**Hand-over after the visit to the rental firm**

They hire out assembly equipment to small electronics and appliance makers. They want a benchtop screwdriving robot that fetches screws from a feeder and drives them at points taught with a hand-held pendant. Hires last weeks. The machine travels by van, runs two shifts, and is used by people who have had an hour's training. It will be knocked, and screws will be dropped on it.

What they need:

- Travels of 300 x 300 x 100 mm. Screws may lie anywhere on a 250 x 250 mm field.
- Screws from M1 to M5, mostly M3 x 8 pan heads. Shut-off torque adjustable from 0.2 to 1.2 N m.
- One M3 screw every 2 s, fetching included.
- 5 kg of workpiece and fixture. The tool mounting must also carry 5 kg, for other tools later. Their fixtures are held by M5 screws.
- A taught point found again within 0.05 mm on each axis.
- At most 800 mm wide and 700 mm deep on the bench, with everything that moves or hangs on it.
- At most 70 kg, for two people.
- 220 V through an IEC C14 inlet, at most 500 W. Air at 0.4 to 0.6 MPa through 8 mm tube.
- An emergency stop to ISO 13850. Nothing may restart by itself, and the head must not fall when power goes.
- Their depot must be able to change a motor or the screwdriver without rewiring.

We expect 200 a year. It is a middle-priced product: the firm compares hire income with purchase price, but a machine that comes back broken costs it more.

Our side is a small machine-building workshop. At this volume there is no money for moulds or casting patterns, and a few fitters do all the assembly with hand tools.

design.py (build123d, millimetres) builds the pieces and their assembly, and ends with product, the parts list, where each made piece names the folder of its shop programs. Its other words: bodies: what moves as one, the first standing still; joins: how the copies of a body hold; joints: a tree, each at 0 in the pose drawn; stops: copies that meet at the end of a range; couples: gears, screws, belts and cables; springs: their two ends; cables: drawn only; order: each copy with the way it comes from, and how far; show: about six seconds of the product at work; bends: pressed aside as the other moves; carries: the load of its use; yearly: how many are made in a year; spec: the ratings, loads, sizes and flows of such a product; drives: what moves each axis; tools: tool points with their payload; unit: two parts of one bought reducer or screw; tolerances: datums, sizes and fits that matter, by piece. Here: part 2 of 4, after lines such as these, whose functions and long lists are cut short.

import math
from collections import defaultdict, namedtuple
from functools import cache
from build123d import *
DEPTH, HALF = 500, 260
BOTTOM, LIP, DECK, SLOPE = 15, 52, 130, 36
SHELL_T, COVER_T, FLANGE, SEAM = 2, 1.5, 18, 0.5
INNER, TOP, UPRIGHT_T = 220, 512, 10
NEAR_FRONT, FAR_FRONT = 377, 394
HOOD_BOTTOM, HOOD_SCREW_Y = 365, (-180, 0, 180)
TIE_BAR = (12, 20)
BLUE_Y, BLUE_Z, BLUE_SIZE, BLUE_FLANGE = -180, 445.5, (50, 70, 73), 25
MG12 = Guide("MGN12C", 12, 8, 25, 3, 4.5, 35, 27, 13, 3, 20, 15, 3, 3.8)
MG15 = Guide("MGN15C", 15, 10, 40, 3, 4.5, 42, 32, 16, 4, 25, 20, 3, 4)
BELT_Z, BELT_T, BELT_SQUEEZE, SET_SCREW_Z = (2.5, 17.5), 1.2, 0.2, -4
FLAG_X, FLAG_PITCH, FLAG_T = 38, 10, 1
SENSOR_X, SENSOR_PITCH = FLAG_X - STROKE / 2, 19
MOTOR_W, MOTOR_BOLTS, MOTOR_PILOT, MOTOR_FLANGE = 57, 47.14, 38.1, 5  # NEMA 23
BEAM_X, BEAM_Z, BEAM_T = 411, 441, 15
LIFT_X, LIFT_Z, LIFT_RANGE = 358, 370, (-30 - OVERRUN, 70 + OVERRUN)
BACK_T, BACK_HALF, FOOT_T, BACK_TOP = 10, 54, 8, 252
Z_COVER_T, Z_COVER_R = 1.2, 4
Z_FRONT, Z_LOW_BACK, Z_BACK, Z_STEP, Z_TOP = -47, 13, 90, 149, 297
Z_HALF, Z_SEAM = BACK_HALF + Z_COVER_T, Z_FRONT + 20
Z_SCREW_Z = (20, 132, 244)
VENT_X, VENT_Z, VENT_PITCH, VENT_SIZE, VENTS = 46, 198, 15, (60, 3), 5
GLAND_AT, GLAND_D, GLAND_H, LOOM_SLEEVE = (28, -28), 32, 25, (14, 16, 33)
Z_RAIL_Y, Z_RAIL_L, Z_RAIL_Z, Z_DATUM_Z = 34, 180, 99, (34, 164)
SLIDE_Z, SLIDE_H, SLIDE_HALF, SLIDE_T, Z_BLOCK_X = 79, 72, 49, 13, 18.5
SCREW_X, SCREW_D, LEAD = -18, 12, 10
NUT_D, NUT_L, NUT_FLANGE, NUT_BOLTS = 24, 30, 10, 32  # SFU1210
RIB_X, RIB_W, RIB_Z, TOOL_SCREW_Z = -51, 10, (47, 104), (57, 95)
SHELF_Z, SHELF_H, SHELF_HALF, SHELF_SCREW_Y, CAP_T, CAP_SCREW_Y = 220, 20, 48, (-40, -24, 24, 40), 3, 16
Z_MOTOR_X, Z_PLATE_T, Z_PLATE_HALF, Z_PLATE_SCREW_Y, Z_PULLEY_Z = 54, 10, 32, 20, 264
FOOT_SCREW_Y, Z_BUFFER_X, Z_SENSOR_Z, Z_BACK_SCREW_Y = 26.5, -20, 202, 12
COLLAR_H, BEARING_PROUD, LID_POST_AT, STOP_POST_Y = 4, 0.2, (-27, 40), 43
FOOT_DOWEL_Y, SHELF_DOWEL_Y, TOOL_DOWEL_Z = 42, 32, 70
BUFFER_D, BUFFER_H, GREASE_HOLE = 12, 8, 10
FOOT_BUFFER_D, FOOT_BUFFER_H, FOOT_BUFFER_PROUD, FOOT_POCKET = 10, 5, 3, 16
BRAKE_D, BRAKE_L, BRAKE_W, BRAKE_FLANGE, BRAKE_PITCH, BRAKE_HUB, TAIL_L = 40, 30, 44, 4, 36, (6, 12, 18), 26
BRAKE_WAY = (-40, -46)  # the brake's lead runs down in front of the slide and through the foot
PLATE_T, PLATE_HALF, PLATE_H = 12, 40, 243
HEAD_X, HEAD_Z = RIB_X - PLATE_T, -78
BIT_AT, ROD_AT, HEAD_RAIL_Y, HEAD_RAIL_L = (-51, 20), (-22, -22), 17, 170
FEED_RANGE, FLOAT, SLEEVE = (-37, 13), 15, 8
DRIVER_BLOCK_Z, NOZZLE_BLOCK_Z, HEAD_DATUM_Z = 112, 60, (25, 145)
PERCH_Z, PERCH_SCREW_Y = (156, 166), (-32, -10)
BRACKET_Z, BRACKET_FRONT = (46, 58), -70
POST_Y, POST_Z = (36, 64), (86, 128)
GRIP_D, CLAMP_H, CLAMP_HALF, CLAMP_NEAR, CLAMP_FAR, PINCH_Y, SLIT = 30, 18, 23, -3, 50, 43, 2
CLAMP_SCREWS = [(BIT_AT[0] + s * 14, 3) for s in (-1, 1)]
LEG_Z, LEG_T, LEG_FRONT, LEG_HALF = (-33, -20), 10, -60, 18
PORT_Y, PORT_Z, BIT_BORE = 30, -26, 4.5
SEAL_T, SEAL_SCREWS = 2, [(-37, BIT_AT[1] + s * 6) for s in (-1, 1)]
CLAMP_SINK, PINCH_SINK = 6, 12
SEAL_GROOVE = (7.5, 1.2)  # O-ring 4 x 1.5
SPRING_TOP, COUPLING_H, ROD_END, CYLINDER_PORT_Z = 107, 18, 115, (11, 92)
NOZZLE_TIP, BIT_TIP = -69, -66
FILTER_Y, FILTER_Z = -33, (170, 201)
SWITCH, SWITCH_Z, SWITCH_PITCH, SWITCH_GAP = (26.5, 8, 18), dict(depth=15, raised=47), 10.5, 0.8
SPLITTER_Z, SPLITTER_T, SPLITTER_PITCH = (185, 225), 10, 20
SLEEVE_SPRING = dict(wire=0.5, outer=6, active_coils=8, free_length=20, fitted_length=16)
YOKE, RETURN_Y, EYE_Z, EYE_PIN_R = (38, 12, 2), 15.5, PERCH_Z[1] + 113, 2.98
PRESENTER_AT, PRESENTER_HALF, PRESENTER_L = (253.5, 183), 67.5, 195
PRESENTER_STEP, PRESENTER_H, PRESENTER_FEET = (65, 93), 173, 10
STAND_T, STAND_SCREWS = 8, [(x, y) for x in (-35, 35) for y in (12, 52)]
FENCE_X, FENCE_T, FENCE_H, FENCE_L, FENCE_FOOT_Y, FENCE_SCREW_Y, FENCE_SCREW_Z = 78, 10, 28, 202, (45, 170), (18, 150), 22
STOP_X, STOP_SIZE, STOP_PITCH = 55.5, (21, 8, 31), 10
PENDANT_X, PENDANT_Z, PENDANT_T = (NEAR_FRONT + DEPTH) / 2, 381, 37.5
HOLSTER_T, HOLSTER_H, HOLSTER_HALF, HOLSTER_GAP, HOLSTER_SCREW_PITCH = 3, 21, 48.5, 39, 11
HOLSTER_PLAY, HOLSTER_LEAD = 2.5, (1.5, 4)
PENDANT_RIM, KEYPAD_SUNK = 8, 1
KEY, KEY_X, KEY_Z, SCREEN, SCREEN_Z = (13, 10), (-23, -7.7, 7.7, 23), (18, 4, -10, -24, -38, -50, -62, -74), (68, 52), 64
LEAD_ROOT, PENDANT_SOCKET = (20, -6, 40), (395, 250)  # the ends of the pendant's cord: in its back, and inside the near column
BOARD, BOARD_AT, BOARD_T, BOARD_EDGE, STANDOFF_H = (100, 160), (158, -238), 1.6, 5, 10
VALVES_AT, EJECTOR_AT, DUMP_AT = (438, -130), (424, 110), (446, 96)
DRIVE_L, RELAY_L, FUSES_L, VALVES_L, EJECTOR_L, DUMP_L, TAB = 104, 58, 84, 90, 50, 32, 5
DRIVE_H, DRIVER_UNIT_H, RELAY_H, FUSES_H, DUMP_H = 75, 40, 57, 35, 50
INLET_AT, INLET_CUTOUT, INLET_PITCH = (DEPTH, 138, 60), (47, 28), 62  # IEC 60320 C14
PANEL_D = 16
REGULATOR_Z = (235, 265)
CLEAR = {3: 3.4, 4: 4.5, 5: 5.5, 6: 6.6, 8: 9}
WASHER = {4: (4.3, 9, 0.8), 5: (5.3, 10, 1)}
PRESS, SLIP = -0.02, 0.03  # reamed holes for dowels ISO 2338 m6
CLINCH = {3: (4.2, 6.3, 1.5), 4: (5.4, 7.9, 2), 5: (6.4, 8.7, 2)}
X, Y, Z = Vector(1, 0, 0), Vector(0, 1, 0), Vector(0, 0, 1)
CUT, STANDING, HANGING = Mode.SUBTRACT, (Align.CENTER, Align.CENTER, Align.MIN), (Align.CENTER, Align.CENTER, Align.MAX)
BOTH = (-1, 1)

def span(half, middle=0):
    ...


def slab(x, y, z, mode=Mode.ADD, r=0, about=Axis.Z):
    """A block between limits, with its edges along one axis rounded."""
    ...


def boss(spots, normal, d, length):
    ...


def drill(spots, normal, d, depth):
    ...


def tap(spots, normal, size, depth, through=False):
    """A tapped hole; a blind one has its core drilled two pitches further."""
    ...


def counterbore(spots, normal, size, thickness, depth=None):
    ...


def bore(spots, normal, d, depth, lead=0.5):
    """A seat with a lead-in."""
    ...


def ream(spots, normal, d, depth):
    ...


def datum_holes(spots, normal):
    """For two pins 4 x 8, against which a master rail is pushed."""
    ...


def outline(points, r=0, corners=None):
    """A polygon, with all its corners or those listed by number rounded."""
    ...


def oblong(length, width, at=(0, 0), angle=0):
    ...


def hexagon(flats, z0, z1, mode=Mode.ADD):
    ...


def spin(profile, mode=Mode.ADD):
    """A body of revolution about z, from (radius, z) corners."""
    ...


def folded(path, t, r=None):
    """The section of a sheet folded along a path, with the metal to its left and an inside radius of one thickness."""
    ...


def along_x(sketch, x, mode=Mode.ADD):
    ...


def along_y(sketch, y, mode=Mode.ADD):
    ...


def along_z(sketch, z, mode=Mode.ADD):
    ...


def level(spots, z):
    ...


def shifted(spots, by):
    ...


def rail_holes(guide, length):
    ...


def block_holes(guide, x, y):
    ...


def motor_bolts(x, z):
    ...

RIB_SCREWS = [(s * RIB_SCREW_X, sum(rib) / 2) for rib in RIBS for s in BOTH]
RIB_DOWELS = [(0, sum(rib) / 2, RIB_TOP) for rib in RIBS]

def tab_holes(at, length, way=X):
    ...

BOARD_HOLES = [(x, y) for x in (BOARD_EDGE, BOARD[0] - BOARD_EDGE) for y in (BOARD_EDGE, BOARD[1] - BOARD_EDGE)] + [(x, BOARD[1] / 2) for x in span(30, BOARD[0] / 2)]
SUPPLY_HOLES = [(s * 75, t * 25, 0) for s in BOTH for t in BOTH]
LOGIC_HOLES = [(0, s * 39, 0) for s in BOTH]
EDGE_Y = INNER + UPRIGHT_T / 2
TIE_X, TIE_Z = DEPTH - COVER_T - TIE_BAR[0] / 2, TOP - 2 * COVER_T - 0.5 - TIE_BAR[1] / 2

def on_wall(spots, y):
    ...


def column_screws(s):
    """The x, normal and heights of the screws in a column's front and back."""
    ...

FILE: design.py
def make_column_cover(s):
    front = column_screws(s)[0][0]
    with BuildPart() as part:
        along_z(folded([(front, s * INNER), (front, s * HALF), (DEPTH, s * HALF), (DEPTH, s * INNER)][::-s], COVER_T), (BOTTOM, TOP))
        for x, normal, heights in column_screws(s):
            drill([(x, s * EDGE_Y, z) for z in heights], normal, CLEAR[4], COVER_T)
    return part.part


def make_near_cover():
    return make_column_cover(-1)


def make_far_cover():
    return make_column_cover(1)


def make_column_cap(front):
    half, width = (DEPTH - front) / 2 - COVER_T, HALF - INNER - COVER_T
    with BuildPart() as part:
        along_z(outline([(-half, 0), (half, 0), (half, width), (-half, width)], COVER_T, (2, 3)), (-COVER_T, 0))
    return part.part


def make_near_cap():
    return make_column_cap(NEAR_FRONT)


def make_far_cap():
    return make_column_cap(FAR_FRONT)


def make_tie_bar():
    with BuildPart() as part:
        slab(span(TIE_BAR[0] / 2), span(INNER), span(TIE_BAR[1] / 2))
        tap([(TIE_BAR[0] / 2, y, 0) for y in HOOD_SCREW_Y], X, 4, TIE_BAR[0], True)
        for s in BOTH:
            tap([(0, s * INNER, 0)], s * Y, 6, 17)
    return part.part


BLUE_SCREW_Z = (2 * BLUE_Z - TIE_Z, TIE_Z)


def make_hood():
    with BuildPart() as part:
        along_y(folded([(FAR_FRONT, HOOD_BOTTOM), (DEPTH, HOOD_BOTTOM), (DEPTH, TOP), (FAR_FRONT, TOP)], COVER_T), span(INNER - SEAM))
        slab((DEPTH - COVER_T, DEPTH), span(MOTOR_W / 2 + 2, BLUE_Y), span(MOTOR_W / 2 + 1.5, BEAM_Z), CUT, r=3, about=Axis.X)
        drill([(DEPTH, y, TIE_Z) for y in HOOD_SCREW_Y], X, CLEAR[4], COVER_T)
        drill([(DEPTH, BLUE_Y, BLUE_SCREW_Z[0])], X, CLINCH[4][0], COVER_T)
        drill([(BEAM_X + BEAM_T / 2, y, HOOD_BOTTOM) for y in HOOD_SCREW_Y], -Z, CLEAR[4], COVER_T)
    return part.part


def make_motor_cover():
    """A hat section with two flaps, over the tail of the gantry motor."""
    out, (y, z), rim = BLUE_SIZE[0], (v / 2 for v in BLUE_SIZE[1:]), BLUE_SIZE[2] / 2 + BLUE_FLANGE
    bend = 2 * COVER_T + 0.3
    with BuildPart() as part:
        along_y(folded([(COVER_T, -rim), (COVER_T, -z), (out, -z), (out, z), (COVER_T, z), (COVER_T, rim)], COVER_T), span(y - bend))
        along_z(folded([(0, -y), (out, -y), (out, y), (0, y)], COVER_T), span(z - bend))
        for s in BOTH:  # the flanges grow to close the corners
            slab((0, out - bend), (s * (y - COVER_T), s * y), span(z))
            slab((bend, out - bend), span(y - COVER_T - 0.3), (s * (z - COVER_T), s * z))
        drill([(COVER_T, 0, h - BLUE_Z) for h in BLUE_SCREW_Z], X, CLEAR[4], COVER_T)
    return part.part


HOOK_Y = -PENDANT_T - HOLSTER_PLAY


def make_holster():
    """One of two hooks that wrap the column's corners. Both inner edges of its front leg are bevelled, as it is fitted either way up."""
    leg, side, front = (NEAR_FRONT - DEPTH) / 2 - HOLSTER_T, -HOLSTER_HALF - HOLSTER_T, HOOK_Y - HOLSTER_T
    (across, down), edge = HOLSTER_LEAD, HOLSTER_H / 2
    with BuildPart() as part:
        along_z(folded([(leg, HALF - INNER), (leg, -3), (side, leg - side - 3), (side, front), (-HOLSTER_GAP / 2, front)], HOLSTER_T), span(edge))
        for s in BOTH:
            along_x(outline([(HOOK_Y, s * edge), (HOOK_Y - across, s * edge), (HOOK_Y, s * (edge - down))]), (HOLSTER_T - HOLSTER_HALF, 0), CUT)
        drill([(leg, HALF - EDGE_Y, s * HOLSTER_SCREW_PITCH / 2) for s in BOTH], -X, CLEAR[4], HOLSTER_T)
    return part.part


# ======================================================================== lift
SLIDE_BOTTOM, SLIDE_TOP = span(SLIDE_H / 2, SLIDE_Z)
WING_X = (-MG12.high - SLIDE_T, -MG12.high)
Z_RAIL_SCREWS = [(s * Z_RAIL_Y, Z_RAIL_Z + z) for z in rail_holes(MG12, Z_RAIL_L) for s in BOTH]
Z_BLOCKS = [(s * Z_RAIL_Y, SLIDE_Z + t * Z_BLOCK_X) for s in BOTH for t in BOTH]
Z_BLOCK_SCREWS = [(b, a) for y, z in Z_BLOCKS for a, b in block_holes(MG12, z, y)]
Z_MOUNT_SCREWS = [(x, BEAM_Z - y - LIFT_Z) for x, y in RIB_SCREWS]
Z_MOUNT_DOWELS = [(x, BEAM_Z - y - LIFT_Z) for x, y, _ in RIB_DOWELS]
Z_DATUMS = [(0, -Z_RAIL_Y - MG12.width / 2 - 2, z) for z in Z_DATUM_Z]
FOOT_BUFFERS = [(Z_BUFFER_X, s * Z_RAIL_Y, FOOT_T + FOOT_BUFFER_PROUD - FOOT_BUFFER_H) for s in BOTH]
FOOT_DOWELS = [(BACK_T / 2, s * FOOT_DOWEL_Y) for s in BOTH]
BRAKE_SCREWS = [(SCREW_X + s * BRAKE_PITCH / 2, t * BRAKE_PITCH / 2) for s in BOTH for t in BOTH]
SHELF_DOWELS = [(s * SHELF_DOWEL_Y, SHELF_Z + SHELF_H / 2) for s in BOTH]
TOOL_DOWELS = [(s * Z_RAIL_Y, TOOL_DOWEL_Z) for s in BOTH]
GREASE_Z = SLIDE_TOP + NUT_FLANGE / 2
NUT_SCREWS = [(s * NUT_BOLTS / 2 * math.sin(math.radians(30)), t * NUT_BOLTS / 2 * math.cos(math.radians(30))) for s in BOTH for t in BOTH]
TOOL_SCREWS = [(s * Z_RAIL_Y, z) for s in BOTH for z in TOOL_SCREW_Z]
Z_FLAG_SCREWS = [(sum(WING_X) / 2 + s * 3.2, -Z_RAIL_Y + 2, SLIDE_TOP) for s in BOTH]
Z_SENSOR_Y = -Z_RAIL_Y - 6
SHELF_TOP, BEARING_W = SHELF_Z + SHELF_H, 7
BEARING_TOP = SHELF_TOP + BEARING_PROUD  # so that the cap bears on the outer rings
STOP_POST_AT, STOP_POST_L = (Z_BUFFER_X, STOP_POST_Y, SHELF_Z), SHELF_Z - SLIDE_TOP - LIFT_RANGE[1] - BUFFER_H
LID_POST_L = round(Z_TOP - Z_COVER_T - SHELF_TOP - WASHER[4][2])
Z_PLATE_BACK = Z_BACK - Z_COVER_T


def on_face(spots, x):
    return [(x, y, z) for y, z in spots]


def make_back_plate():
    with BuildPart() as part:
        slab((0, BACK_T), span(BACK_HALF), (FOOT_T, BACK_TOP))
        tap(on_face(Z_RAIL_SCREWS + [(Z_SENSOR_Y, Z_SENSOR_Z + s * SENSOR_PITCH / 2) for s in BOTH], 0), -X, 3, BACK_T, True)
        counterbore(on_face(Z_MOUNT_SCREWS, 0), -X, 5, BACK_T)
        ream(on_face(Z_MOUNT_DOWELS, BACK_T), X, 5 + SLIP, BACK_T)
        ream(on_face(SHELF_DOWELS, BACK_T), X, 4 + PRESS, BACK_T)
        ream(level(FOOT_DOWELS, FOOT_T), -Z, 4 + SLIP, 9)
        datum_holes(Z_DATUMS, -X)
        drill([(0, y, SHELF_Z + SHELF_H / 2) for y in SHELF_SCREW_Y], -X, CLEAR[5], BACK_T)
        tap([(BACK_T / 2, s * FOOT_SCREW_Y, FOOT_T) for s in BOTH], -Z, 4, 10)
        tap([(BACK_T / 2, s * Z_PLATE_SCREW_Y, BACK_TOP) for s in BOTH], Z, 5, 12)
        for s in BOTH:
            tap([(BACK_T / 2, s * BACK_HALF, z) for z in Z_SCREW_Z], s * Y, 4, 8)
    return part.part


def make_lift_foot():
    front, half = Z_FRONT + Z_COVER_T + 0.8, BACK_HALF - 0.8
    with BuildPart() as part:
        along_z(outline([(front, -half), (BACK_T, -half), (BACK_T, half), (front, half)], Z_COVER_R, (0, 3)), (0, FOOT_T))
        drill([(SCREW_X, 0, FOOT_T)], Z, 10.5, FOOT_T)
        bore([(SCREW_X, 0, FOOT_T)], Z, 13.02, 5.6)  # bearing 686 floats here, G7
        ream(level(FOOT_DOWELS, 0), -Z, 4 + PRESS, FOOT_T)
        counterbore([(BACK_T / 2, s * FOOT_SCREW_Y, 0) for s in BOTH], -Z, 4, FOOT_T)
        for x, y, z in FOOT_BUFFERS:  # room for the buffers to bulge
            slab(span(FOOT_POCKET / 2, x), span(FOOT_POCKET / 2, y), (z, FOOT_T), CUT, r=6.5)
        tap(FOOT_BUFFERS, Z, 4, FOOT_T, True)
        tap(level(BRAKE_SCREWS, 0), -Z, 3, FOOT_T, True)
        drill([(*BRAKE_WAY, FOOT_T)], Z, 5, FOOT_T)
    return part.part


def make_brake_hub():
    inside, outside, height = (v / 2 for v in BRAKE_HUB)
    with BuildPart() as part:
        spin([(inside, 0), (outside, 0), (outside, 2 * height), (inside, 2 * height)])
        for way in (X, Y):
            drill([way * outside + Z * height], way, 3, outside)
    return part.part


def make_lift_brake():
    """Its spring closes it when power goes; its hub turns with the ball screw."""
    with BuildPart() as part:
        slab(span(BRAKE_W / 2), span(BRAKE_W / 2), (-BRAKE_FLANGE, 0), r=4)
        boss([(0, 0, 0)], -Z, BRAKE_D, BRAKE_L)
        drill([(0, 0, 0)], Z, BRAKE_HUB[1] + 1, BRAKE_L - 1)
        drill(shifted(level(BRAKE_SCREWS, 0), X * -SCREW_X), Z, CLEAR[3], BRAKE_FLANGE)
    return part.part


def make_slide():
    """The ball nut sits in its middle, whose near side is the datum for the master rail's blocks; two ribs reach through the cover to the head."""
    blocks = Z_RAIL_Y - MG12.wide / 2
    with BuildPart() as part:
        slab(WING_X, span(SLIDE_HALF), (SLIDE_BOTTOM, SLIDE_TOP))
        slab(span(NUT_D / 2 + 4, SCREW_X), (-blocks, blocks - 1), (SLIDE_BOTTOM, SLIDE_TOP))
        for s in BOTH:
            slab((RIB_X, WING_X[0]), span(RIB_W / 2, s * Z_RAIL_Y), RIB_Z)
        bore([(SCREW_X, 0, SLIDE_TOP)], Z, NUT_D + 0.2, SLIDE_H)
        tap(shifted(level(NUT_SCREWS, SLIDE_TOP), X * SCREW_X), Z, 4, 12)
        tap(Z_FLAG_SCREWS, Z, 3, 6)
        drill(on_face(Z_BLOCK_SCREWS, WING_X[1]), X, CLEAR[3], SLIDE_T)
        tap(on_face(TOOL_SCREWS, RIB_X), -X, 4, 10)
        ream(on_face(TOOL_DOWELS, RIB_X), -X, 4 + PRESS, 8)
    return part.part


def make_lift_flag():
    blade, (x0, x1) = Z_SENSOR_Y - FLAG_T / 2, WING_X
    with BuildPart() as part:
        along_x(folded([(blade, SLIDE_TOP + 20), (blade, SLIDE_TOP), (-Z_RAIL_Y + 7, SLIDE_TOP)], FLAG_T), (x0, x1 + 4))
        drill(Z_FLAG_SCREWS, -Z, CLEAR[3], FLAG_T)
    return part.part


def make_bearing_shelf():
    front = 2 * SCREW_X
    with BuildPart() as part:
        along_z(outline([(front, -SHELF_HALF), (0, -SHELF_HALF), (0, SHELF_HALF), (front, SHELF_HALF)], 6, (0, 3)), (SHELF_Z, SHELF_TOP))
        drill([(SCREW_X, 0, SHELF_TOP)], Z, 18, SHELF_H)
        bore([(SCREW_X, 0, SHELF_TOP)], Z, 22, 2 * BEARING_W - BEARING_PROUD)  # two bearings 708, H7
        tap([(SCREW_X, s * CAP_SCREW_Y, SHELF_TOP) for s in BOTH], Z, 4, 9)
        tap([STOP_POST_AT], -Z, 4, 9)
        tap([(*LID_POST_AT, SHELF_TOP)], Z, 4, 9)
        tap([(0, y, SHELF_Z + SHELF_H / 2) for y in SHELF_SCREW_Y], X, 5, 12)
        ream(on_face(SHELF_DOWELS, 0), X, 4 + SLIP, -front)  # right through, so that a punch drives the dowels out
    return part.part


def make_bearing_cap():
    with BuildPart() as part:
        along_z(oblong(2 * CAP_SCREW_Y + 14, 30, angle=90), (0, CAP_T))
        drill([(0, 0, CAP_T)], Z, 18, CAP_T)
        drill([(0, s * CAP_SCREW_Y, CAP_T) for s in BOTH], Z, CLEAR[4], CAP_T)
    return part.part


COLLAR = [(4.05, 0), (6, 0), (6, COLLAR_H), (4.05, COLLAR_H)]


def make_collar():
    with BuildPart() as part:
        spin(COLLAR)
    return part.part


LOCK_THREAD = (BEARING_TOP + COLLAR_H - 1, BEARING_TOP + COLLAR_H + 7)


def make_ball_screw():
    """It hangs in the upper bearings; the tail (6 k5) carries its own against a shoulder, and the brake's hub below."""
    r, tail, shoulder, top = SCREW_D / 2, FOOT_T, BEARING_TOP - 2 * BEARING_W, Z_PULLEY_Z + 18
    with BuildPart() as part:
        spin([(0, -TAIL_L), (2.6, -TAIL_L), (2.98, 0.4 - TAIL_L), (2.98, 2.6), (3.003, 3), (3.003, tail), (4, tail), (4, tail + 1.5), (r, tail + 1.5), (r, shoulder), (4, shoulder), (4, LOCK_THREAD[1]), (3, LOCK_THREAD[1]), (3, top - 0.5), (2.5, top), (0, top)])
        slab((2.5, r), span(r), (LOCK_THREAD[1] + 2, top), CUT)
        slab((2.5, r), span(r), (-TAIL_L, -BRAKE_FLANGE - 2), CUT)  # for the brake hub's set screw
    return part.part


def make_ball_nut():
    with BuildPart() as part:
        spin([(SCREW_D / 2 + 0.03, -NUT_L), (NUT_D / 2, -NUT_L), (NUT_D / 2, 0), (20, 0), (20, NUT_FLANGE), (SCREW_D / 2 + 0.03, NUT_FLANGE)])
        slab(span(15), span(20), (-NUT_L, NUT_FLANGE), Mode.INTERSECT)
        drill(level(NUT_SCREWS, NUT_FLANGE), Z, CLEAR[4], NUT_FLANGE)
        drill([(0, 20, NUT_FLANGE / 2)], Y, 6, 7)  # oil hole
    return part.part


def make_nipple():
    with BuildPart() as part:
        hexagon(7, 0, 3)
        boss([(0, 0, 0)], -Z, 6, 5.5)
        spin([(0, 1.5), (0.8, 1.5), (2.5, 3), (0, 3)], CUT)
    return part.part


def make_motor_plate():
    """Its slots tension the short belt."""
    z = (BACK_TOP, BACK_TOP + Z_PLATE_T)
    with BuildPart() as part:
        slab((-3, Z_PLATE_BACK), span(Z_PLATE_HALF), z, r=3)
        bore([(Z_MOTOR_X, 0, BACK_TOP)], -Z, MOTOR_PILOT + 0.1, Z_PLATE_T)  # NEMA 23 pilot
        tap(motor_bolts(Z_MOTOR_X, z[1]), Z, 4, Z_PLATE_T, True)
        slab((Z_MOTOR_X, Z_PLATE_BACK), span(3), (Z_PULLEY_Z + SET_SCREW_Z - 2, z[1]), CUT)  # a key reaches the pulley's set screws
        for s in BOTH:
            along_z(oblong(CLEAR[5] + 3, CLEAR[5], (BACK_T / 2, s * Z_PLATE_SCREW_Y)), z, CUT)
        tap([(Z_PLATE_BACK, s * Z_BACK_SCREW_Y, sum(z) / 2) for s in BOTH], X, 4, 8)
    return part.part


def z_side_openings():
    """The step over the beam, the vents and the screw holes, the same on both sides."""
    slab((Z_LOW_BACK, Z_BACK), span(Z_HALF), (0, Z_STEP), CUT)
    for k in range(VENTS):
        along_y(oblong(*VENT_SIZE, (VENT_X, VENT_Z + k * VENT_PITCH)), span(Z_HALF), CUT)
    drill([(BACK_T / 2, Z_HALF, z) for z in Z_SCREW_Z], Y, CLEAR[4], 2 * Z_HALF)


def make_z_cover():
    """Near side and front, with a short return to which the far side is welded."""
    with BuildPart() as part:
        along_z(folded([(Z_SEAM, Z_HALF), (Z_FRONT, Z_HALF), (Z_FRONT, -Z_HALF), (Z_BACK, -Z_HALF)], Z_COVER_T, Z_COVER_R), (0, Z_TOP))
        z_side_openings()
        for s in BOTH:  # too narrow for a finger
            slab(span(2, Z_FRONT), span(RIB_W / 2 + 0.8, s * Z_RAIL_Y), (RIB_Z[0] + LIFT_RANGE[0] - 3, RIB_Z[1] + LIFT_RANGE[1] + 3), CUT, r=2, about=Axis.X)
    return part.part


def make_z_side():
    with BuildPart() as part:
        slab((Z_SEAM, Z_BACK), (BACK_HALF, Z_HALF), (0, Z_TOP))
        z_side_openings()
        drill([(SCREW_X, Z_HALF, GREASE_Z)], Y, GREASE_HOLE, Z_COVER_T)  # a grease gun reaches the ball nut
    return part.part


def make_z_lid():
    """Top and back in one. With three screws out and the gland slack, it slides back along the cables and lays belt, motor and bearings open."""
    front, half = Z_FRONT + Z_COVER_T + SEAM, BACK_HALF - SEAM
    with BuildPart() as part:
        along_y(folded([(FAR_FRONT - LIFT_X + 2, Z_STEP), (Z_BACK, Z_STEP), (Z_BACK, Z_TOP), (front, Z_TOP)], Z_COVER_T), span(half))
        fillet(part.edges().filter_by(Axis.Z).group_by(Axis.X)[0], Z_COVER_R)
        drill([(*GLAND_AT, Z_TOP)], Z, GLAND_D + 0.3, Z_COVER_T)
        drill([(*LID_POST_AT, Z_TOP)], Z, CLEAR[4], Z_COVER_T)
        drill([(Z_BACK, s * Z_BACK_SCREW_Y, BACK_TOP + Z_PLATE_T / 2) for s in BOTH], X, CLEAR[4], Z_COVER_T)
    return part.part


def make_gland():
    with BuildPart() as part:
        hexagon(39, 0, 15)
        with BuildSketch(Plane.XZ):
            with BuildLine():
                Polyline((11, GLAND_H), (0, GLAND_H), (0, -9), (GLAND_D / 2, -9), (GLAND_D / 2, 0), (18.5, 0), (18.5, 15))
                RadiusArc((18.5, 15), (11, GLAND_H), -11)
            make_face()
        revolve(axis=Axis.Z)
        drill([(0, 0, GLAND_H)], Z, LOOM_SLEEVE[1], GLAND_H)
        drill([(0, 0, -9)], -Z, 26, 22)
    return part.part


def make_cable_tie():
    with BuildPart() as part:
        spin([(6.6, -1.8), (7.6, -1.8), (7.6, 1.8), (6.6, 1.8)])
        slab((7, 10), span(2.5), span(2.5))
    return part.part


# ======================================================================== head
BLOCK_FACE = -MG15.high
LEG_X, LEG_Y = (BLOCK_FACE - LEG_T, BLOCK_FACE), span(LEG_HALF, HEAD_RAIL_Y)
TIE_AT = (sum(LEG_X) / 2, HEAD_RAIL_Y)
POST_SCREWS, POST_DOWELS = ([(sum(LEG_X) / 2, y) for y in span(half, sum(POST_Y) / 2)] for half in (4.5, 10.5))
HEAD_DATUMS = [(0, HEAD_RAIL_Y - MG15.width / 2 - 2, z) for z in HEAD_DATUM_Z]
SWITCH_SHIFT = BLOCK_FACE + SWITCH_GAP + SWITCH[0] - PLATE_T
SWITCH_SCREWS = [(PLATE_T / 2 + SWITCH_SHIFT, z) for middle in SWITCH_Z.values() for z in span(SWITCH_PITCH / 2, middle)]
SPLITTER_SCREWS = [(PLATE_T / 2, z) for z in span(SPLITTER_PITCH / 2, sum(SPLITTER_Z) / 2)]
CROSS_HOLE = (BIT_AT[0] + 2, LEG_Y[1], PORT_Z)
HEAD_RAIL_SCREWS = [(HEAD_RAIL_Y, HEAD_RAIL_L / 2 + z) for z in rail_holes(MG15, HEAD_RAIL_L)]
PLATE_SCREWS, PLATE_DOWELS = ([(y, z - HEAD_Z) for y, z in spots] for spots in (TOOL_SCREWS, TOOL_DOWELS))
PERCH_SCREWS = [(y, sum(PERCH_Z) / 2) for y in PERCH_SCREW_Y]
RETURN_SPOTS, YOKE_TOP = [(ROD_AT[0], ROD_AT[1] + s * RETURN_Y) for s in BOTH], SPRING_TOP + COUPLING_H + YOKE[2]
FILTER_SCREWS = [(FILTER_Y, z) for z in (FILTER_Z[0] + 14, FILTER_Z[1] - 7)]
BRACKET_H, LEG_TOP = BRACKET_Z[1] - BRACKET_Z[0], POST_Z[0] - SLEEVE
TIE_L, FEED = POST_Z[1] - LEG_TOP, FEED_RANGE[1] - FEED_RANGE[0]
NOSE_THREAD, NOSE_L, PISTON_Z, NOZZLE_THREAD = (16, 1.5), 16, (51, 59), (8, 0.75)


def head_block_screws(z):
    return [(b, a) for a, b in block_holes(MG15, z, HEAD_RAIL_Y)]


def block_seat(z):
    """Four screws, and a lip that bears on the ball block's far side: driver and nozzle take the same datum."""
    side = HEAD_RAIL_Y + MG15.wide / 2
    slab((BLOCK_FACE, BLOCK_FACE + 3), (side, LEG_Y[1]), span(12, z))
    counterbore(on_face(head_block_screws(z), LEG_X[0]), -X, 3, LEG_T)


def make_head_plate():
    with BuildPart() as part:
        slab((0, PLATE_T), span(PLATE_HALF), (0, PLATE_H))
        tap(on_face(HEAD_RAIL_SCREWS + FILTER_SCREWS, 0), -X, 3, PLATE_T, True)
        counterbore(on_face(PLATE_SCREWS, 0), -X, 4, PLATE_T)
        counterbore(on_face(PERCH_SCREWS, PLATE_T), X, 4, PLATE_T)
        ream(on_face(PLATE_DOWELS, PLATE_T), X, 4 + SLIP, PLATE_T)
        datum_holes(HEAD_DATUMS, -X)
        tap(on_wall(SWITCH_SCREWS + SPLITTER_SCREWS, PLATE_HALF), Y, 3, 9)
    return part.part


def make_cylinder_shelf():
    front, (near, far) = ROD_AT[0] - 13, span(17, ROD_AT[1] + 1)
    with BuildPart() as part:
        along_z(outline([(front, near), (0, near), (0, far), (front, far)], 6, (0, 3)), PERCH_Z)
        drill([(*ROD_AT, PERCH_Z[1])], Z, NOSE_THREAD[0], PERCH_Z[1] - PERCH_Z[0])  # M16 x 1.5
        drill(level(RETURN_SPOTS, PERCH_Z[1]), Z, 9, PERCH_Z[1] - PERCH_Z[0])  # the return springs pass, and go in from the sides
        tap(on_face(PERCH_SCREWS, 0), X, 4, 10)
    return part.part


def make_cylinder():
    with BuildPart() as part:
        spin([(0, -NOSE_L), (8, -NOSE_L), (8, 0), (11, 0), (11, 16), (9.5, 17), (9.5, 84), (11, 85), (11, 101), (9, 102), (9, 120), (8, 121), (0, 121)])
        for s in BOTH:
            slab(span(10), (s * 6, s * 10), (103, 121), CUT)
        drill([(0, 10, 113)], Y, 6, 20)
        drill([(0, 0, -NOSE_L)], -Z, 6.06, NOSE_L + PISTON_Z[0])
        drill([(0, 0, PISTON_Z[0] + FEED_RANGE[0])], -Z, 16, FEED + PISTON_Z[1] - PISTON_Z[0])
        for z in CYLINDER_PORT_Z:
            slab((-12, -10), span(8), span(5, z), CUT)
            drill([(-10, 0, z)], -X, 5, 5)
    return part.part


def make_piston_rod():
    end = ROD_END - PERCH_Z[1]
    with BuildPart() as part:
        spin([(0, end), (3, end), (3, PISTON_Z[0]), (7.97, PISTON_Z[0]), (7.97, PISTON_Z[1]), (0, PISTON_Z[1])])
    return part.part


def make_fitting(throttle):
    """A push-in elbow for 4 mm tube on an M5 stud, with or without a throttle."""
    with BuildPart() as part:
        spin([(0, -4), (2.5, -4), (2.5, 0), (4.5, 0), (4.5, 15), (0, 15)])
        boss([(0, 0, 9)], X, 8, 14)
        drill([(14, 0, 9)], X, 4.05, 9)
        drill([(14, 0, 9)], X, 2.5, 14)
        drill([(0, 0, -4)], -Z, 2.4, 14.5)
        if throttle:
            hexagon(7, 15, 18)
            spin([(0, 18), (1.5, 18), (1.5, 23), (3, 23), (3, 28), (0, 28)])
    return part.part


ROD_THREAD_L, STEM_THREAD_L = 11, 9
PUSH_ROD = [(0, BRACKET_Z[0]), (3.6, BRACKET_Z[0]), (3.98, BRACKET_Z[0] + 0.4), (3.98, BRACKET_Z[1] + FLOAT), (5, BRACKET_Z[1] + FLOAT), (5, SPRING_TOP), (8.5, SPRING_TOP), (9, SPRING_TOP + 0.5),
            (9, SPRING_TOP + COUPLING_H - 1), (8, SPRING_TOP + COUPLING_H), (0, SPRING_TOP + COUPLING_H)]


def make_push_rod():
    """Couples to the piston rod and guides the float spring; its step ends the float."""
    top = SPRING_TOP + COUPLING_H
    with BuildPart() as part:
        spin(PUSH_ROD)
        tap([(0, 0, top)], Z, 6, ROD_THREAD_L)
        tap([(0, 0, BRACKET_Z[0])], -Z, 4, STEM_THREAD_L)
        for s in BOTH:
            slab(span(9), (s * 8, s * 9), (top - 10, top), CUT)  # for a 16 mm spanner
    return part.part


BUSH = [(4.15, 0), (5.2, 0), (5.52, 0.6), (5.52, BRACKET_H), (4.15, BRACKET_H)]


def make_bush():
    """The rail guides the bracket: the bore has play, so that the push rod can't bind."""
    with BuildPart() as part:
        spin(BUSH)
    return part.part


def make_spring_yoke():
    """Held between push rod and rod nut; the return springs hook into it."""
    with BuildPart() as part:
        along_z(oblong(*YOKE[:2], angle=90), (0, YOKE[2]))
        drill([(0, 0, YOKE[2])], Z, CLEAR[6], YOKE[2])
        drill([(0, s * RETURN_Y, YOKE[2]) for s in BOTH], Z, 2.5, YOKE[2])
    return part.part


def make_eye_pin():
    """Pressed into the cylinder's eye; the return springs hang in its grooves."""
    r, end = EYE_PIN_R, RETURN_Y + 4
    side = [(0, end), (r - 0.5, end), (r, end - 0.5), (r, RETURN_Y + 0.8), (2, RETURN_Y + 0.8), (2, RETURN_Y - 0.8), (r, RETURN_Y - 0.8), (r, 6), (3.02, 5.6)]
    with BuildPart() as part:
        spin(side + [(a, -z) for a, z in side[::-1]])
    return part.part


def make_driver_bracket():
    """The float spring bears on its ear, and the nozzle angle passes through its notch."""
    ear_back, ear_near, ear_front = ROD_AT[0] + 9, ROD_AT[1] - 10, ROD_AT[0] - 10
    plan = [(BRACKET_FRONT, CLAMP_NEAR), (ear_front - 12, CLAMP_NEAR), (ear_front, ear_near), (ear_back, ear_near),
            (ear_back, LEG_Y[0]), (BLOCK_FACE, LEG_Y[0]), (BLOCK_FACE, POST_Y[1]), (BRACKET_FRONT, POST_Y[1])]
    with BuildPart() as part:
        along_z(outline(plan, 8.5, (0, 1, 2, 3, 7)), BRACKET_Z)
        slab((LEG_X[0] - 2, 0), span(LEG_HALF + 1, HEAD_RAIL_Y), BRACKET_Z, CUT, r=3)
        bore([(*BIT_AT, BRACKET_Z[1])], Z, GRIP_D + 0.05, BRACKET_H)
        bore([(*ROD_AT, BRACKET_Z[0])], -Z, 11, BRACKET_H, 0.3)  # bush, H7
        tap(level(CLAMP_SCREWS, BRACKET_Z[1]), Z, 4, BRACKET_H, True)
        drill(level(POST_SCREWS, BRACKET_Z[1]), Z, CLEAR[4], BRACKET_H)
        ream(level(POST_DOWELS, BRACKET_Z[1]), Z, 3 + PRESS, 5)
    return part.part

def make_driver_post():
    """Hangs the bracket from the upper ball block; the nozzle angle hangs from its arm by the tie screw."""
    (near, far), (low, top), foot = POST_Y, POST_Z, BRACKET_Z[1]
    with BuildPart() as part:
        along_x(outline([(near, foot), (far, foot), (far, top), (LEG_Y[0], top), (LEG_Y[0], low), (near, low)], 3, (2, 3, 4, 5)), LEG_X)
        block_seat(DRIVER_BLOCK_Z)
        tap(level(POST_SCREWS, foot), -Z, 4, 10)
        ream(level(POST_DOWELS, foot), -Z, 3 + SLIP, 6)
        drill([(*TIE_AT, top)], Z, CLEAR[4], top - low)
        drill([(*TIE_AT, low)], -Z, 6.5, SLEEVE_SPRING["fitted_length"] - SLEEVE)
    return part.part


def make_driver_clamp():
    x, z = span(CLAMP_HALF, BIT_AT[0]), (BRACKET_Z[1], BRACKET_Z[1] + CLAMP_H)
    with BuildPart() as part:
        slab(x, (CLAMP_NEAR, CLAMP_FAR), z, r=3)
        bore([(*BIT_AT, z[1])], Z, GRIP_D, CLAMP_H)
        counterbore(level(CLAMP_SCREWS, z[1]), Z, 4, CLAMP_H, CLAMP_SINK)
        tap([(x[1], PINCH_Y, sum(z) / 2)], X, 4, CLAMP_HALF, True)
        counterbore([(x[0], PINCH_Y, sum(z) / 2)], -X, 4, CLAMP_HALF, PINCH_SINK)
        slab(span(SLIT / 2, BIT_AT[0]), (BIT_AT[1], CLAMP_FAR), z, CUT)
    return part.part


def make_nozzle_angle():
    """Its foot is the vacuum chamber: O-ring above, nozzle below, air drawn out at the back, beside the rail, by way of a plugged cross hole."""
    near, far = LEG_Y
    with BuildPart() as part:
        along_x(outline([(near, LEG_Z[0]), (far, LEG_Z[0]), (far, LEG_TOP), (near, LEG_TOP)], 4, (2, 3)), LEG_X)
        slab((LEG_FRONT, LEG_X[0]), LEG_Y, LEG_Z)
        block_seat(NOZZLE_BLOCK_Z)
        tap([(*TIE_AT, LEG_TOP)], Z, 3, 6)
        tap(level(SEAL_SCREWS, LEG_Z[1]), Z, 3, LEG_Z[1] - LEG_Z[0], True)
        drill([(*BIT_AT, LEG_Z[1])], Z, BIT_BORE, 13)
        drill([(*BIT_AT, LEG_Z[1])], Z, *SEAL_GROOVE)
        drill([(*BIT_AT, LEG_Z[0])], -Z, NOZZLE_THREAD[0], 5)  # M8 x 0.75
        drill([(*BIT_AT, LEG_Z[0])], -Z, NOZZLE_THREAD[0] - NOZZLE_THREAD[1], 9)
        tap([(BLOCK_FACE, PORT_Y, PORT_Z)], X, 5, 5)
        drill([(BLOCK_FACE, PORT_Y, PORT_Z)], X, 2.5, BLOCK_FACE - CROSS_HOLE[0])
        tap([CROSS_HOLE], Y, 3, 3.7)
        drill([CROSS_HOLE], Y, 2.5, far - BIT_AT[1] - 1)
    return part.part


def make_seal_plate():
    with BuildPart() as part:
        slab((LEG_FRONT + 1, SEAL_SCREWS[0][0] + 5), span(11, BIT_AT[1]), (LEG_Z[1], LEG_Z[1] + SEAL_T), r=3)
        drill([(*BIT_AT, LEG_Z[1])], -Z, BIT_BORE + 0.3, SEAL_T)
        drill(level(SEAL_SCREWS, LEG_Z[1]), -Z, CLEAR[3], SEAL_T)
    return part.part


NOZZLE_TOP, NOZZLE_THREAD_L, NOZZLE_BORE, NOZZLE_MOUTH = LEG_Z[0] + 4.5, 9.5, BIT_BORE, (5.7, 2.5)
NOZZLE = [(0, NOZZLE_TIP), (3.3, NOZZLE_TIP), (3.5, NOZZLE_TIP + 2), (3.5, NOZZLE_TOP - NOZZLE_THREAD_L - 0.5), (4, NOZZLE_TOP - NOZZLE_THREAD_L), (4, NOZZLE_TOP - 0.5), (3.5, NOZZLE_TOP), (0, NOZZLE_TOP)]


def make_nozzle():
    """Its mouth takes the pan head of an M3 screw."""
    with BuildPart() as part:
        spin(NOZZLE)
        drill([(0, 0, NOZZLE_TOP)], Z, NOZZLE_BORE, NOZZLE_TOP - NOZZLE_TIP)
        drill([(0, 0, NOZZLE_TIP)], -Z, *NOZZLE_MOUTH)
    return part.part


DRIVER_ROWS = [  # z, front, back, half width
    (80, -15, 15, 15), (95, -15.5, 15, 15), (110, -17, 15.5, 15.5), (125, -20, 17, 17), (140, -22.5, 18.5, 18),
    (155, -22.5, 19, 18), (170, -20, 18, 17.5), (185, -18, 17, 16.5), (200, -16.5, 16, 16),
]
LEVER = ((-25, -14), span(6), (108, 138))
DRIVER_TOP, DRIVER_SOCKET, SHELL_SCREW = DRIVER_ROWS[-1][0], (4, 0, DRIVER_ROWS[-1][0]), (-2, -15.5, 164)


def make_driver():
    with BuildPart() as part:
        for z, front, back, half in DRIVER_ROWS:
            with BuildSketch(Plane.XY.offset(z)):
                with Locations(((front + back) / 2, 0)):
                    Ellipse((back - front) / 2, half)
        loft()
        spin([(0, 37), (14, 37), (GRIP_D / 2, 46), (GRIP_D / 2, 80), (0, 80)])
        boss([(0, 0, DRIVER_TOP)], -Z, 34.5, 3)  # the cap's rim
        slab((-20, -14), span(3), (DRIVER_TOP - 4, DRIVER_TOP), r=1)
        slab((-11, -6), span(1.5), (DRIVER_TOP, DRIVER_TOP + 4), r=1, about=Axis.Y)  # hanging lug
        boss([DRIVER_SOCKET], Z, 12, 7)
        slab(*LEVER, CUT)
        drill([Vector(SHELL_SCREW) - Y * 5], -Y, 7, 5)
    return part.part


def make_shell_screw():
    with BuildPart() as part:
        spin([(0, 0), (2.8, 0), (2.8, 1), (1.8, 1.8), (0, 1.8)])
        slab(span(1.6), span(0.35), (0.8, 1.8), CUT)
        slab(span(0.35), span(1.6), (0.8, 1.8), CUT)
    return part.part


def make_driver_nose():
    """The black nut sets the clutch."""
    with BuildPart() as part:
        spin([(4.03, 4), (10, 4), (11, 5), (11, 24), (9.5, 25), (9.5, 32), (13.5, 33), (13.5, 37), (0, 37), (0, 30.1), (4.03, 30.1)])
        with Locations((0, 0, 6)), PolarLocations(11.4, 16):
            Cylinder(1, 17, align=STANDING, mode=CUT)
    return part.part


def make_driver_lever():
    with BuildPart() as part:
        slab(*LEVER)
        fillet(part.edges().filter_by(Axis.Z).group_by(Axis.X)[0], 3)
    return part.part


def make_driver_boot():
    with BuildPart() as part:
        spin([(3, 7), (6, 7), (6, 0), (7.5, 0), (7.5, 9), (5.5, 11), (5, 54), (3.8, 58), (3, 58)])
    return part.part


def make_chuck():
    with BuildPart() as part:
        spin([(2, -5), (4, -5), (4.7, -4), (4.7, 3.9), (4, 3.9), (4, 30), (0, 30), (0, 16), (2, 16)])  # for bits with a 4 mm half-moon shank
        slab((0.8, 2.5), span(2.5), (10, 16))
    return part.part


def make_bit():
    with BuildPart() as part:
        spin([(0, BIT_TIP), (0.4, BIT_TIP), (1.5, BIT_TIP + 2.2), (1.5, -24.5), (2, -23.5), (2, 16), (0, 16)])
        slab((0.8, 3), span(3), (10, 16), CUT)
        for s in BOTH:
            for t in BOTH:
                slab((s * 0.3, s * 2), (t * 0.3, t * 2), (BIT_TIP, BIT_TIP + 4), CUT)
    return part.part


def make_vacuum_filter():
    with BuildPart() as part:
        slab((-10, 0), span(7, FILTER_Y), FILTER_Z, r=1, about=Axis.X)
        counterbore(on_face(FILTER_SCREWS, -10), -X, 3, 10, 3)
        drill([(-5, FILTER_Y, FILTER_Z[1])], Z, 4.05, 3)
        drill([(-5, FILTER_Y + 7, FILTER_Z[0] + 5)], Y, 4.05, 6)
    return part.part


def make_proximity_switch():
    """Looks at the back of the driver's bracket and post, and is set to them with a feeler gauge. The upper one comes clear when the head is raised."""
    length, thickness, width = SWITCH
    with BuildPart() as part:
        slab((PLATE_T - length, PLATE_T), (0, thickness), span(width / 2), r=1.5, about=Axis.Y)
        drill([(PLATE_T / 2, thickness, z) for z in span(SWITCH_PITCH / 2)], Y, CLEAR[3], thickness)
    return part.part


def make_splitter():
    with BuildPart() as part:
        slab((0, PLATE_T), (PLATE_HALF, PLATE_HALF + SPLITTER_T), SPLITTER_Z, r=2, about=Axis.Y)
        drill(on_wall(SPLITTER_SCREWS, PLATE_HALF), -Y, CLEAR[3], SPLITTER_T)
    return part.part


# ======================================================================== presenter and pendant
FENCE_FEET = [(s * FENCE_X, y) for s in BOTH for y in FENCE_FOOT_Y]
STOP_FEET = [(s * STOP_X + t * STOP_PITCH / 2, -STOP_SIZE[1] / 2) for s in BOTH for t in BOTH]
PICK_X = LIFT_X + HEAD_X + BIT_AT[0] - PRESENTER_AT[0]
PRESENTER_SCREWS = [(-31, 0, 39), (-1, 0, 39), (29, 0, 39), (29, PRESENTER_STEP[0], 115)]
BIN, DISC_Y, NOTCH_R = (span(55), (85, 180)), 2, 15


def make_stand():
    with BuildPart() as part:
        slab(span(FENCE_X + FENCE_T / 2), (-STOP_SIZE[1], FENCE_L), (-STAND_T, 0))
        counterbore(level(STAND_SCREWS, 0), Z, 5, STAND_T)
        counterbore(level(FENCE_FEET, -STAND_T), -Z, 4, STAND_T)
        counterbore(level(STOP_FEET, -STAND_T), -Z, 3, STAND_T)
    return part.part


def make_fence():
    with BuildPart() as part:
        slab(span(FENCE_T / 2), (0, FENCE_L), (0, FENCE_H))
        tap([(0, y, 0) for y in FENCE_FOOT_Y], -Z, 4, 10)
        tap([(FENCE_T / 2, y, FENCE_SCREW_Z) for y in FENCE_SCREW_Y], X, 4, FENCE_T, True)
    return part.part


def make_front_stop():
    with BuildPart() as part:
        slab(span(STOP_SIZE[0] / 2), span(STOP_SIZE[1] / 2), (0, STOP_SIZE[2]))
        tap([(s * STOP_PITCH / 2, 0, 0) for s in BOTH], -Z, 3, 7)
    return part.part


def presenter_side():
    step, low = PRESENTER_STEP
    return outline([(0, PRESENTER_FEET), (PRESENTER_L, PRESENTER_FEET), (PRESENTER_L, PRESENTER_H), (step, PRESENTER_H), (step, low), (0, low)], 7, (2, 3, 5))


def make_presenter():
    with BuildPart() as part:
        along_x(presenter_side(), span(PRESENTER_HALF - 2))
        boss([(s * 50, y, 0) for s in BOTH for y in (20, PRESENTER_L - 20)], Z, 20, PRESENTER_FEET)
        slab((PICK_X - 2, 15), (0, 18), (61, PRESENTER_STEP[1]), CUT)
        slab(*BIN, (60, PRESENTER_H), CUT)
        slab(span(59), (BIN[1][0] - 4, BIN[1][1] + 4), (PRESENTER_H - 3, PRESENTER_H), CUT)
        for s in BOTH:
            slab((s * 1.6, s * 4), BIN[1], (60, PRESENTER_STEP[1] + 4))  # the rail
        slab(span(3), (100, 130), (115, 135))  # the brush on its arm
        slab(span(2), (BIN[1][0], 100), (129, 135))
        drill([(x, 0, 67) for x in (-43, 43)], -Y, 3, 2)
        drill(PRESENTER_SCREWS, -Y, 9, 2)
    return part.part


def make_presenter_side():
    with BuildPart() as part:
        along_x(presenter_side(), span(1))
    return part.part


def make_presenter_lid():
    with BuildPart() as part:
        slab(span(59), (BIN[1][0] - 4, BIN[1][1] + 4), (PRESENTER_H - 3, PRESENTER_H))
    return part.part


def make_escapement():
    """Its disc overhangs the front face, and offers each screw under the end of the gantry's stroke."""
    top = PRESENTER_STEP[1]
    with BuildPart() as part:
        slab(span(34), (0, PRESENTER_STEP[0]), (top, top + 2), r=4)
        boss([(PICK_X, DISC_Y, top)], Z, 36, 4)
        slab(span(6), (24, PRESENTER_STEP[0]), (top + 2, top + 7))
        for s in BOTH:  # the light barrier that finds a screw in the disc
            slab(span(6, s * 28 + PICK_X / 2), (12, 24), (top + 2, top + 6), r=1)
        for place in PolarLocations(NOTCH_R, 4).locations:
            drill([place.position + (PICK_X, DISC_Y, top + 4)], Z, 3.2, 4)
    return part.part


def make_presenter_screw():
    with BuildPart() as part:
        spin([(0, -2), (4.5, -2), (4.5, -0.5), (3, 0.5), (0, 0.5)])
        slab(span(2.5), span(0.5), (-1, 0.5), CUT)
        slab(span(0.5), span(2.5), (-1, 0.5), CUT)
    return part.part


PENDANT_TOP = 106
KEYS = {
    "Grey key": [(x, KEY_Z[0]) for x in KEY_X[::3]] + [(x, z) for z in KEY_Z[4:] for x in KEY_X[:3]],
    "Blue key": [(KEY_X[3], z) for z in KEY_Z[1:3] + KEY_Z[4:]],
    "Red key": [(KEY_X[3], KEY_Z[3])],
    "Orange key": [(KEY_X[1], KEY_Z[2])],
    "Dark key": [(x, z) for z in KEY_Z[1:4] for x in KEY_X[:3] if (x, z) != (KEY_X[1], KEY_Z[2])],
}
ENTER_W = 20


def make_pendant():
    flank = [(41.5, -99), (41.5, -14), (HOLSTER_HALF + 6, 12), (59.5, 32), (59.5, 101)]
    with BuildPart() as part:
        with BuildSketch(Plane.XZ) as face:
            with BuildLine():
                Polyline(*flank)
                Polyline(*[(-x, z) for x, z in flank])
                ThreePointArc(flank[-1], (0, PENDANT_TOP), (-flank[-1][0], flank[-1][1]))
                ThreePointArc(flank[0], (0, -105), (-flank[0][0], flank[0][1]))
            make_face()
            fillet(face.vertices(), 7)
        extrude(amount=PENDANT_T)
        fillet(part.faces().sort_by(Axis.Y)[0].edges(), 6)
        with BuildSketch(Plane.XZ.offset(PENDANT_T)) as keypad:  # lies sunk in the rubber rim, so that no key stands out
            offset(face.sketch_local, -PENDANT_RIM)
        extrude(keypad.sketch, -KEYPAD_SUNK, mode=CUT)
        front = (-PENDANT_T, 2 - PENDANT_T)
        slab(span(SCREEN[0] / 2), (-PENDANT_T, 3 - PENDANT_T), span(SCREEN[1] / 2, SCREEN_Z), CUT)
        for x, z, width in [(x, z, KEY[0]) for spots in KEYS.values() for x, z in spots] + [(0, KEY_Z[0], ENTER_W)]:
            slab(span(width / 2, x), front, span(KEY[1] / 2, z), CUT)
        for s in BOTH:
            slab((s * 24, s * 35), span(6, -PENDANT_T / 2), (PENDANT_TOP - 6, PENDANT_TOP), CUT)
        slab((LEAD_ROOT[0], 60), (LEAD_ROOT[1] - 4, 0), span(4, LEAD_ROOT[2]), CUT)  # the cord lies in this channel
    return part.part


def make_pendant_handle():
    with BuildPart() as part:
        low = PENDANT_TOP - 6
        along_y(outline([(-35, low), (35, low), (30, 128), (-30, 128)], 9, (2, 3)), span(6, -PENDANT_T / 2))
        along_y(outline([(-25.5, low), (25.5, low), (22.5, 120), (-22.5, 120)], 4, (2, 3)), span(6, -PENDANT_T / 2), CUT)
    return part.part


def make_pendant_screen():
    with BuildPart() as part:
        slab(span(SCREEN[0] / 2), (2 - PENDANT_T, 3 - PENDANT_T), span(SCREEN[1] / 2, SCREEN_Z))
    return part.part


def make_key(width=KEY[0]):
    with BuildPart() as part:
        slab(span(width / 2), (KEYPAD_SUNK - 0.5 - PENDANT_T, 2 - PENDANT_T), span(KEY[1] / 2), r=1.2, about=Axis.Y)
    return part.part


# ======================================================================== electrics and air
def make_board():
    with BuildPart() as part:
        slab((0, BOARD[0]), (0, BOARD[1]), (0, BOARD_T))
        drill(level(BOARD_HOLES, BOARD_T), Z, 3.2, BOARD_T)
    return part.part


def make_supply():
    with BuildPart() as part:
        slab(span(107.5), span(57.5), (0, 30))
        slab((92, 107.5), span(50), (18, 30), CUT)  # terminals
        for k in range(9):
            slab(span(1.5, 7 * k - 90), span(35), (28, 30), CUT)
        drill([(30, 0, 30)], Z, 56, 1)  # fan
        drill(SUPPLY_HOLES, -Z, 4, 5)
    return part.part


def make_logic_supply():
    with BuildPart() as part:
        slab(span(48.5), span(79.5), (0, 30))
        slab(span(42), (-79.5, -65), (18, 30), CUT)  # terminals
        for k in range(-7, 10):
            slab(span(35), span(1.5, 7 * k), (28, 30), CUT)
        drill(LOGIC_HOLES, -Z, 3, 5)
    return part.part


def make_unit(length, width, height, fuses=()):
    """A case with a screw tab at each end and a terminal strip on top: drives, driver unit, contactor and fuse block."""
    with BuildPart() as part:
        slab(span(length / 2 + 2 * TAB), span(width / 2), (0, 3))
        slab(span(length / 2), span(width / 2), (3, height - 8), r=2)
        slab(span(length / 2 - 4), span(6), (height - 8, height))
        for x in fuses:
            slab(span(5.5, x), (9, 13), (height - 8, height))
        drill(shifted(tab_holes((0, 0), length), Z * 3), Z, CLEAR[3], 3)
    return part.part


VALVE_PORTS = dict(down=(7.5, -VALVES_L / 2, 30), up=(12, -VALVES_L / 2, 43), vacuum=(EJECTOR_AT[0] - VALVES_AT[0], VALVES_L / 2, 15))
AIR_IN, EJECTOR_PORT_Z = (DUMP_AT[0] - VALVES_AT[0], VALVES_L / 2, 13), (15, 25)


def make_valves():
    with BuildPart() as part:
        slab(span(19), span(VALVES_L / 2 + 2 * TAB), (0, 3))
        slab(span(19), span(VALVES_L / 2), (3, 22))
        for s in BOTH:
            slab((s * 0.5, s * 19), (-VALVES_L / 2, 15), (22, 50))
            slab((s * 1.5, s * 18), (15, VALVES_L / 2 - 4), (22, 45), r=3, about=Axis.Y)  # coils
        drill(shifted(tab_holes((0, 0), VALVES_L, Y), Z * 3), Z, CLEAR[3], 3)
        for port in VALVE_PORTS.values():
            drill([port], Y * port[1], 4.05, 8)
        drill([AIR_IN], Y, 8.05, 10)
    return part.part


def make_dump_valve():
    with BuildPart() as part:
        slab(span(11), span(DUMP_L / 2 + 2 * TAB), (0, 3))
        slab(span(11), span(DUMP_L / 2), (3, DUMP_H), r=2)
        drill(shifted(tab_holes((0, 0), DUMP_L, Y), Z * 3), Z, CLEAR[3], 3)
        drill([(0, -6, DUMP_H)], Z, 8.05, 10)
        drill([(0, -DUMP_L / 2, AIR_IN[2])], -Y, 8.05, 10)
    return part.part


def make_ejector():
    with BuildPart() as part:
        slab(span(9), span(EJECTOR_L / 2 + 2 * TAB), (0, 3))
        slab(span(9), span(EJECTOR_L / 2), (3, 36), r=2)
        drill(shifted(tab_holes((0, 0), EJECTOR_L, Y), Z * 3), Z, CLEAR[3], 3)
        drill([(0, -EJECTOR_L / 2, z) for z in EJECTOR_PORT_Z], -Y, 4.05, 8)
    return part.part


def make_regulator():
    """Filter, regulator and gauge on a bracket (origin between its screws, on the wall)."""
    with BuildPart() as part:
        slab((0, 2), (-8, 30), span(23))
        slab((2, 40), (6, 44), span(18), r=4)
        boss([(21, 25, 18)], Z, 28, 32)
        boss([(21, 25, -18)], -Z, 30, 60)
        boss([(40, 25, 0)], X, 30, 10)
        for y, normal in ((44, Y), (6, -Y)):  # in and out, for 8 mm tube
            drill([(21, y, 0)], normal, 8.05, 10)
        drill([(2, 0, z - sum(REGULATOR_Z) / 2) for z in REGULATOR_Z], X, CLEAR[4], 2)
    return part.part


def make_inlet():
    with BuildPart() as part:
        slab(span(INLET_PITCH / 2 + 6), span(17), (0, 3), r=4)
        slab(span(INLET_CUTOUT[0] / 2 - 0.3), span(INLET_CUTOUT[1] / 2 - 0.3), (-50, 0), r=2)
        along_z(outline([(-22, -8), (2, -8), (2, 3), (-3, 8), (-17, 8), (-22, 3)]), (-14, 3), CUT)
        boss([(-17, -2, -14), (-10, 2, -14), (-3, -2, -14)], Z, 3, 13)
        slab((10, 21), span(9), (3, 6))  # rocker
        drill([(s * INLET_PITCH / 2, 0, 3) for s in BOTH], Z, CLEAR[4], 3)
    return part.part


def make_panel_part(head, depth):
    """A button, socket, buzzer or hose union on an M16 x 1 barrel; head lists (radius, z) outside the wall."""
    with BuildPart() as part:
        spin([(0, -depth), (PANEL_D / 2, -depth), (PANEL_D / 2, 0), *head])
    return part.part


BUTTON = [(9, 0), (9, 1), (8, 2), (6.2, 2), (6.2, 1.2), (6, 1.2), (6, 2.5), (0, 2.5)]
MUSHROOM = [(11, 0), (11, 7), (7, 7), (7, 12), (16, 13), (16, 19), (12, 23), (0, 23)]
SOCKET = [(9.5, 0), (9.5, 2), (8, 2), (8, 8), (6.3, 8), (6.3, 0), (0, 0)]
UNION = [(10, 0), (10, 4), (7, 4), (7, 9), (4.05, 9), (4.05, 0), (0, 0)]
BUZZER = [(10, 0), (10, 4), (8, 6), (0, 6)]


def make_plug():
    with BuildPart() as part:
        spin([(8, 3), (9.5, 3), (9.5, 13), (7.5, 13), (7.5, 28), (5, 34), (0, 34), (0, 8), (8, 8)])
    return part.part


def make_angled_plug():
    with BuildPart() as part:
        spin([(8, 3), (9.5, 3), (9.5, 13), (7.5, 13), (7.5, 27), (5, 29), (0, 29), (0, 8), (8, 8)])
        boss([(0, 0, 21)], X, 10, 22)
    return part.part


def make_socket_cap():
    with BuildPart() as part:
        spin([(8, 3), (9.5, 3), (9.5, 9), (8.5, 10), (0, 10), (0, 8), (8, 8)])
    return part.part


def make_grommet():
    with BuildPart() as part:
        spin([(0, -Z_COVER_T), (GREASE_HOLE / 2, -Z_COVER_T), (GREASE_HOLE / 2, 0), (7, 0), (6, 1.2), (0, 1.2)])
    return part.part


def make_coupler(lead, d, length):
    half, r = length / 2, d / 2
    side = [(0, half - 3), (lead / 2, half - 3), (lead / 2, half), (lead / 2 + 0.8, half), (r - 0.7, 0.7 * half), (r - 0.7, 0.25 * half), (r, 0.25 * half)]
    with BuildPart() as part:
        spin(side + [(a, -z) for a, z in side[::-1]])
    return part.part


# ======================================================================== the order of work
# Set screws, the cylinder's nose and all screws on what moves go in with medium thread locker.
PLACES, BODIES, JOINS, ON_CHAIN = defaultdict(list), defaultdict(list), [], []
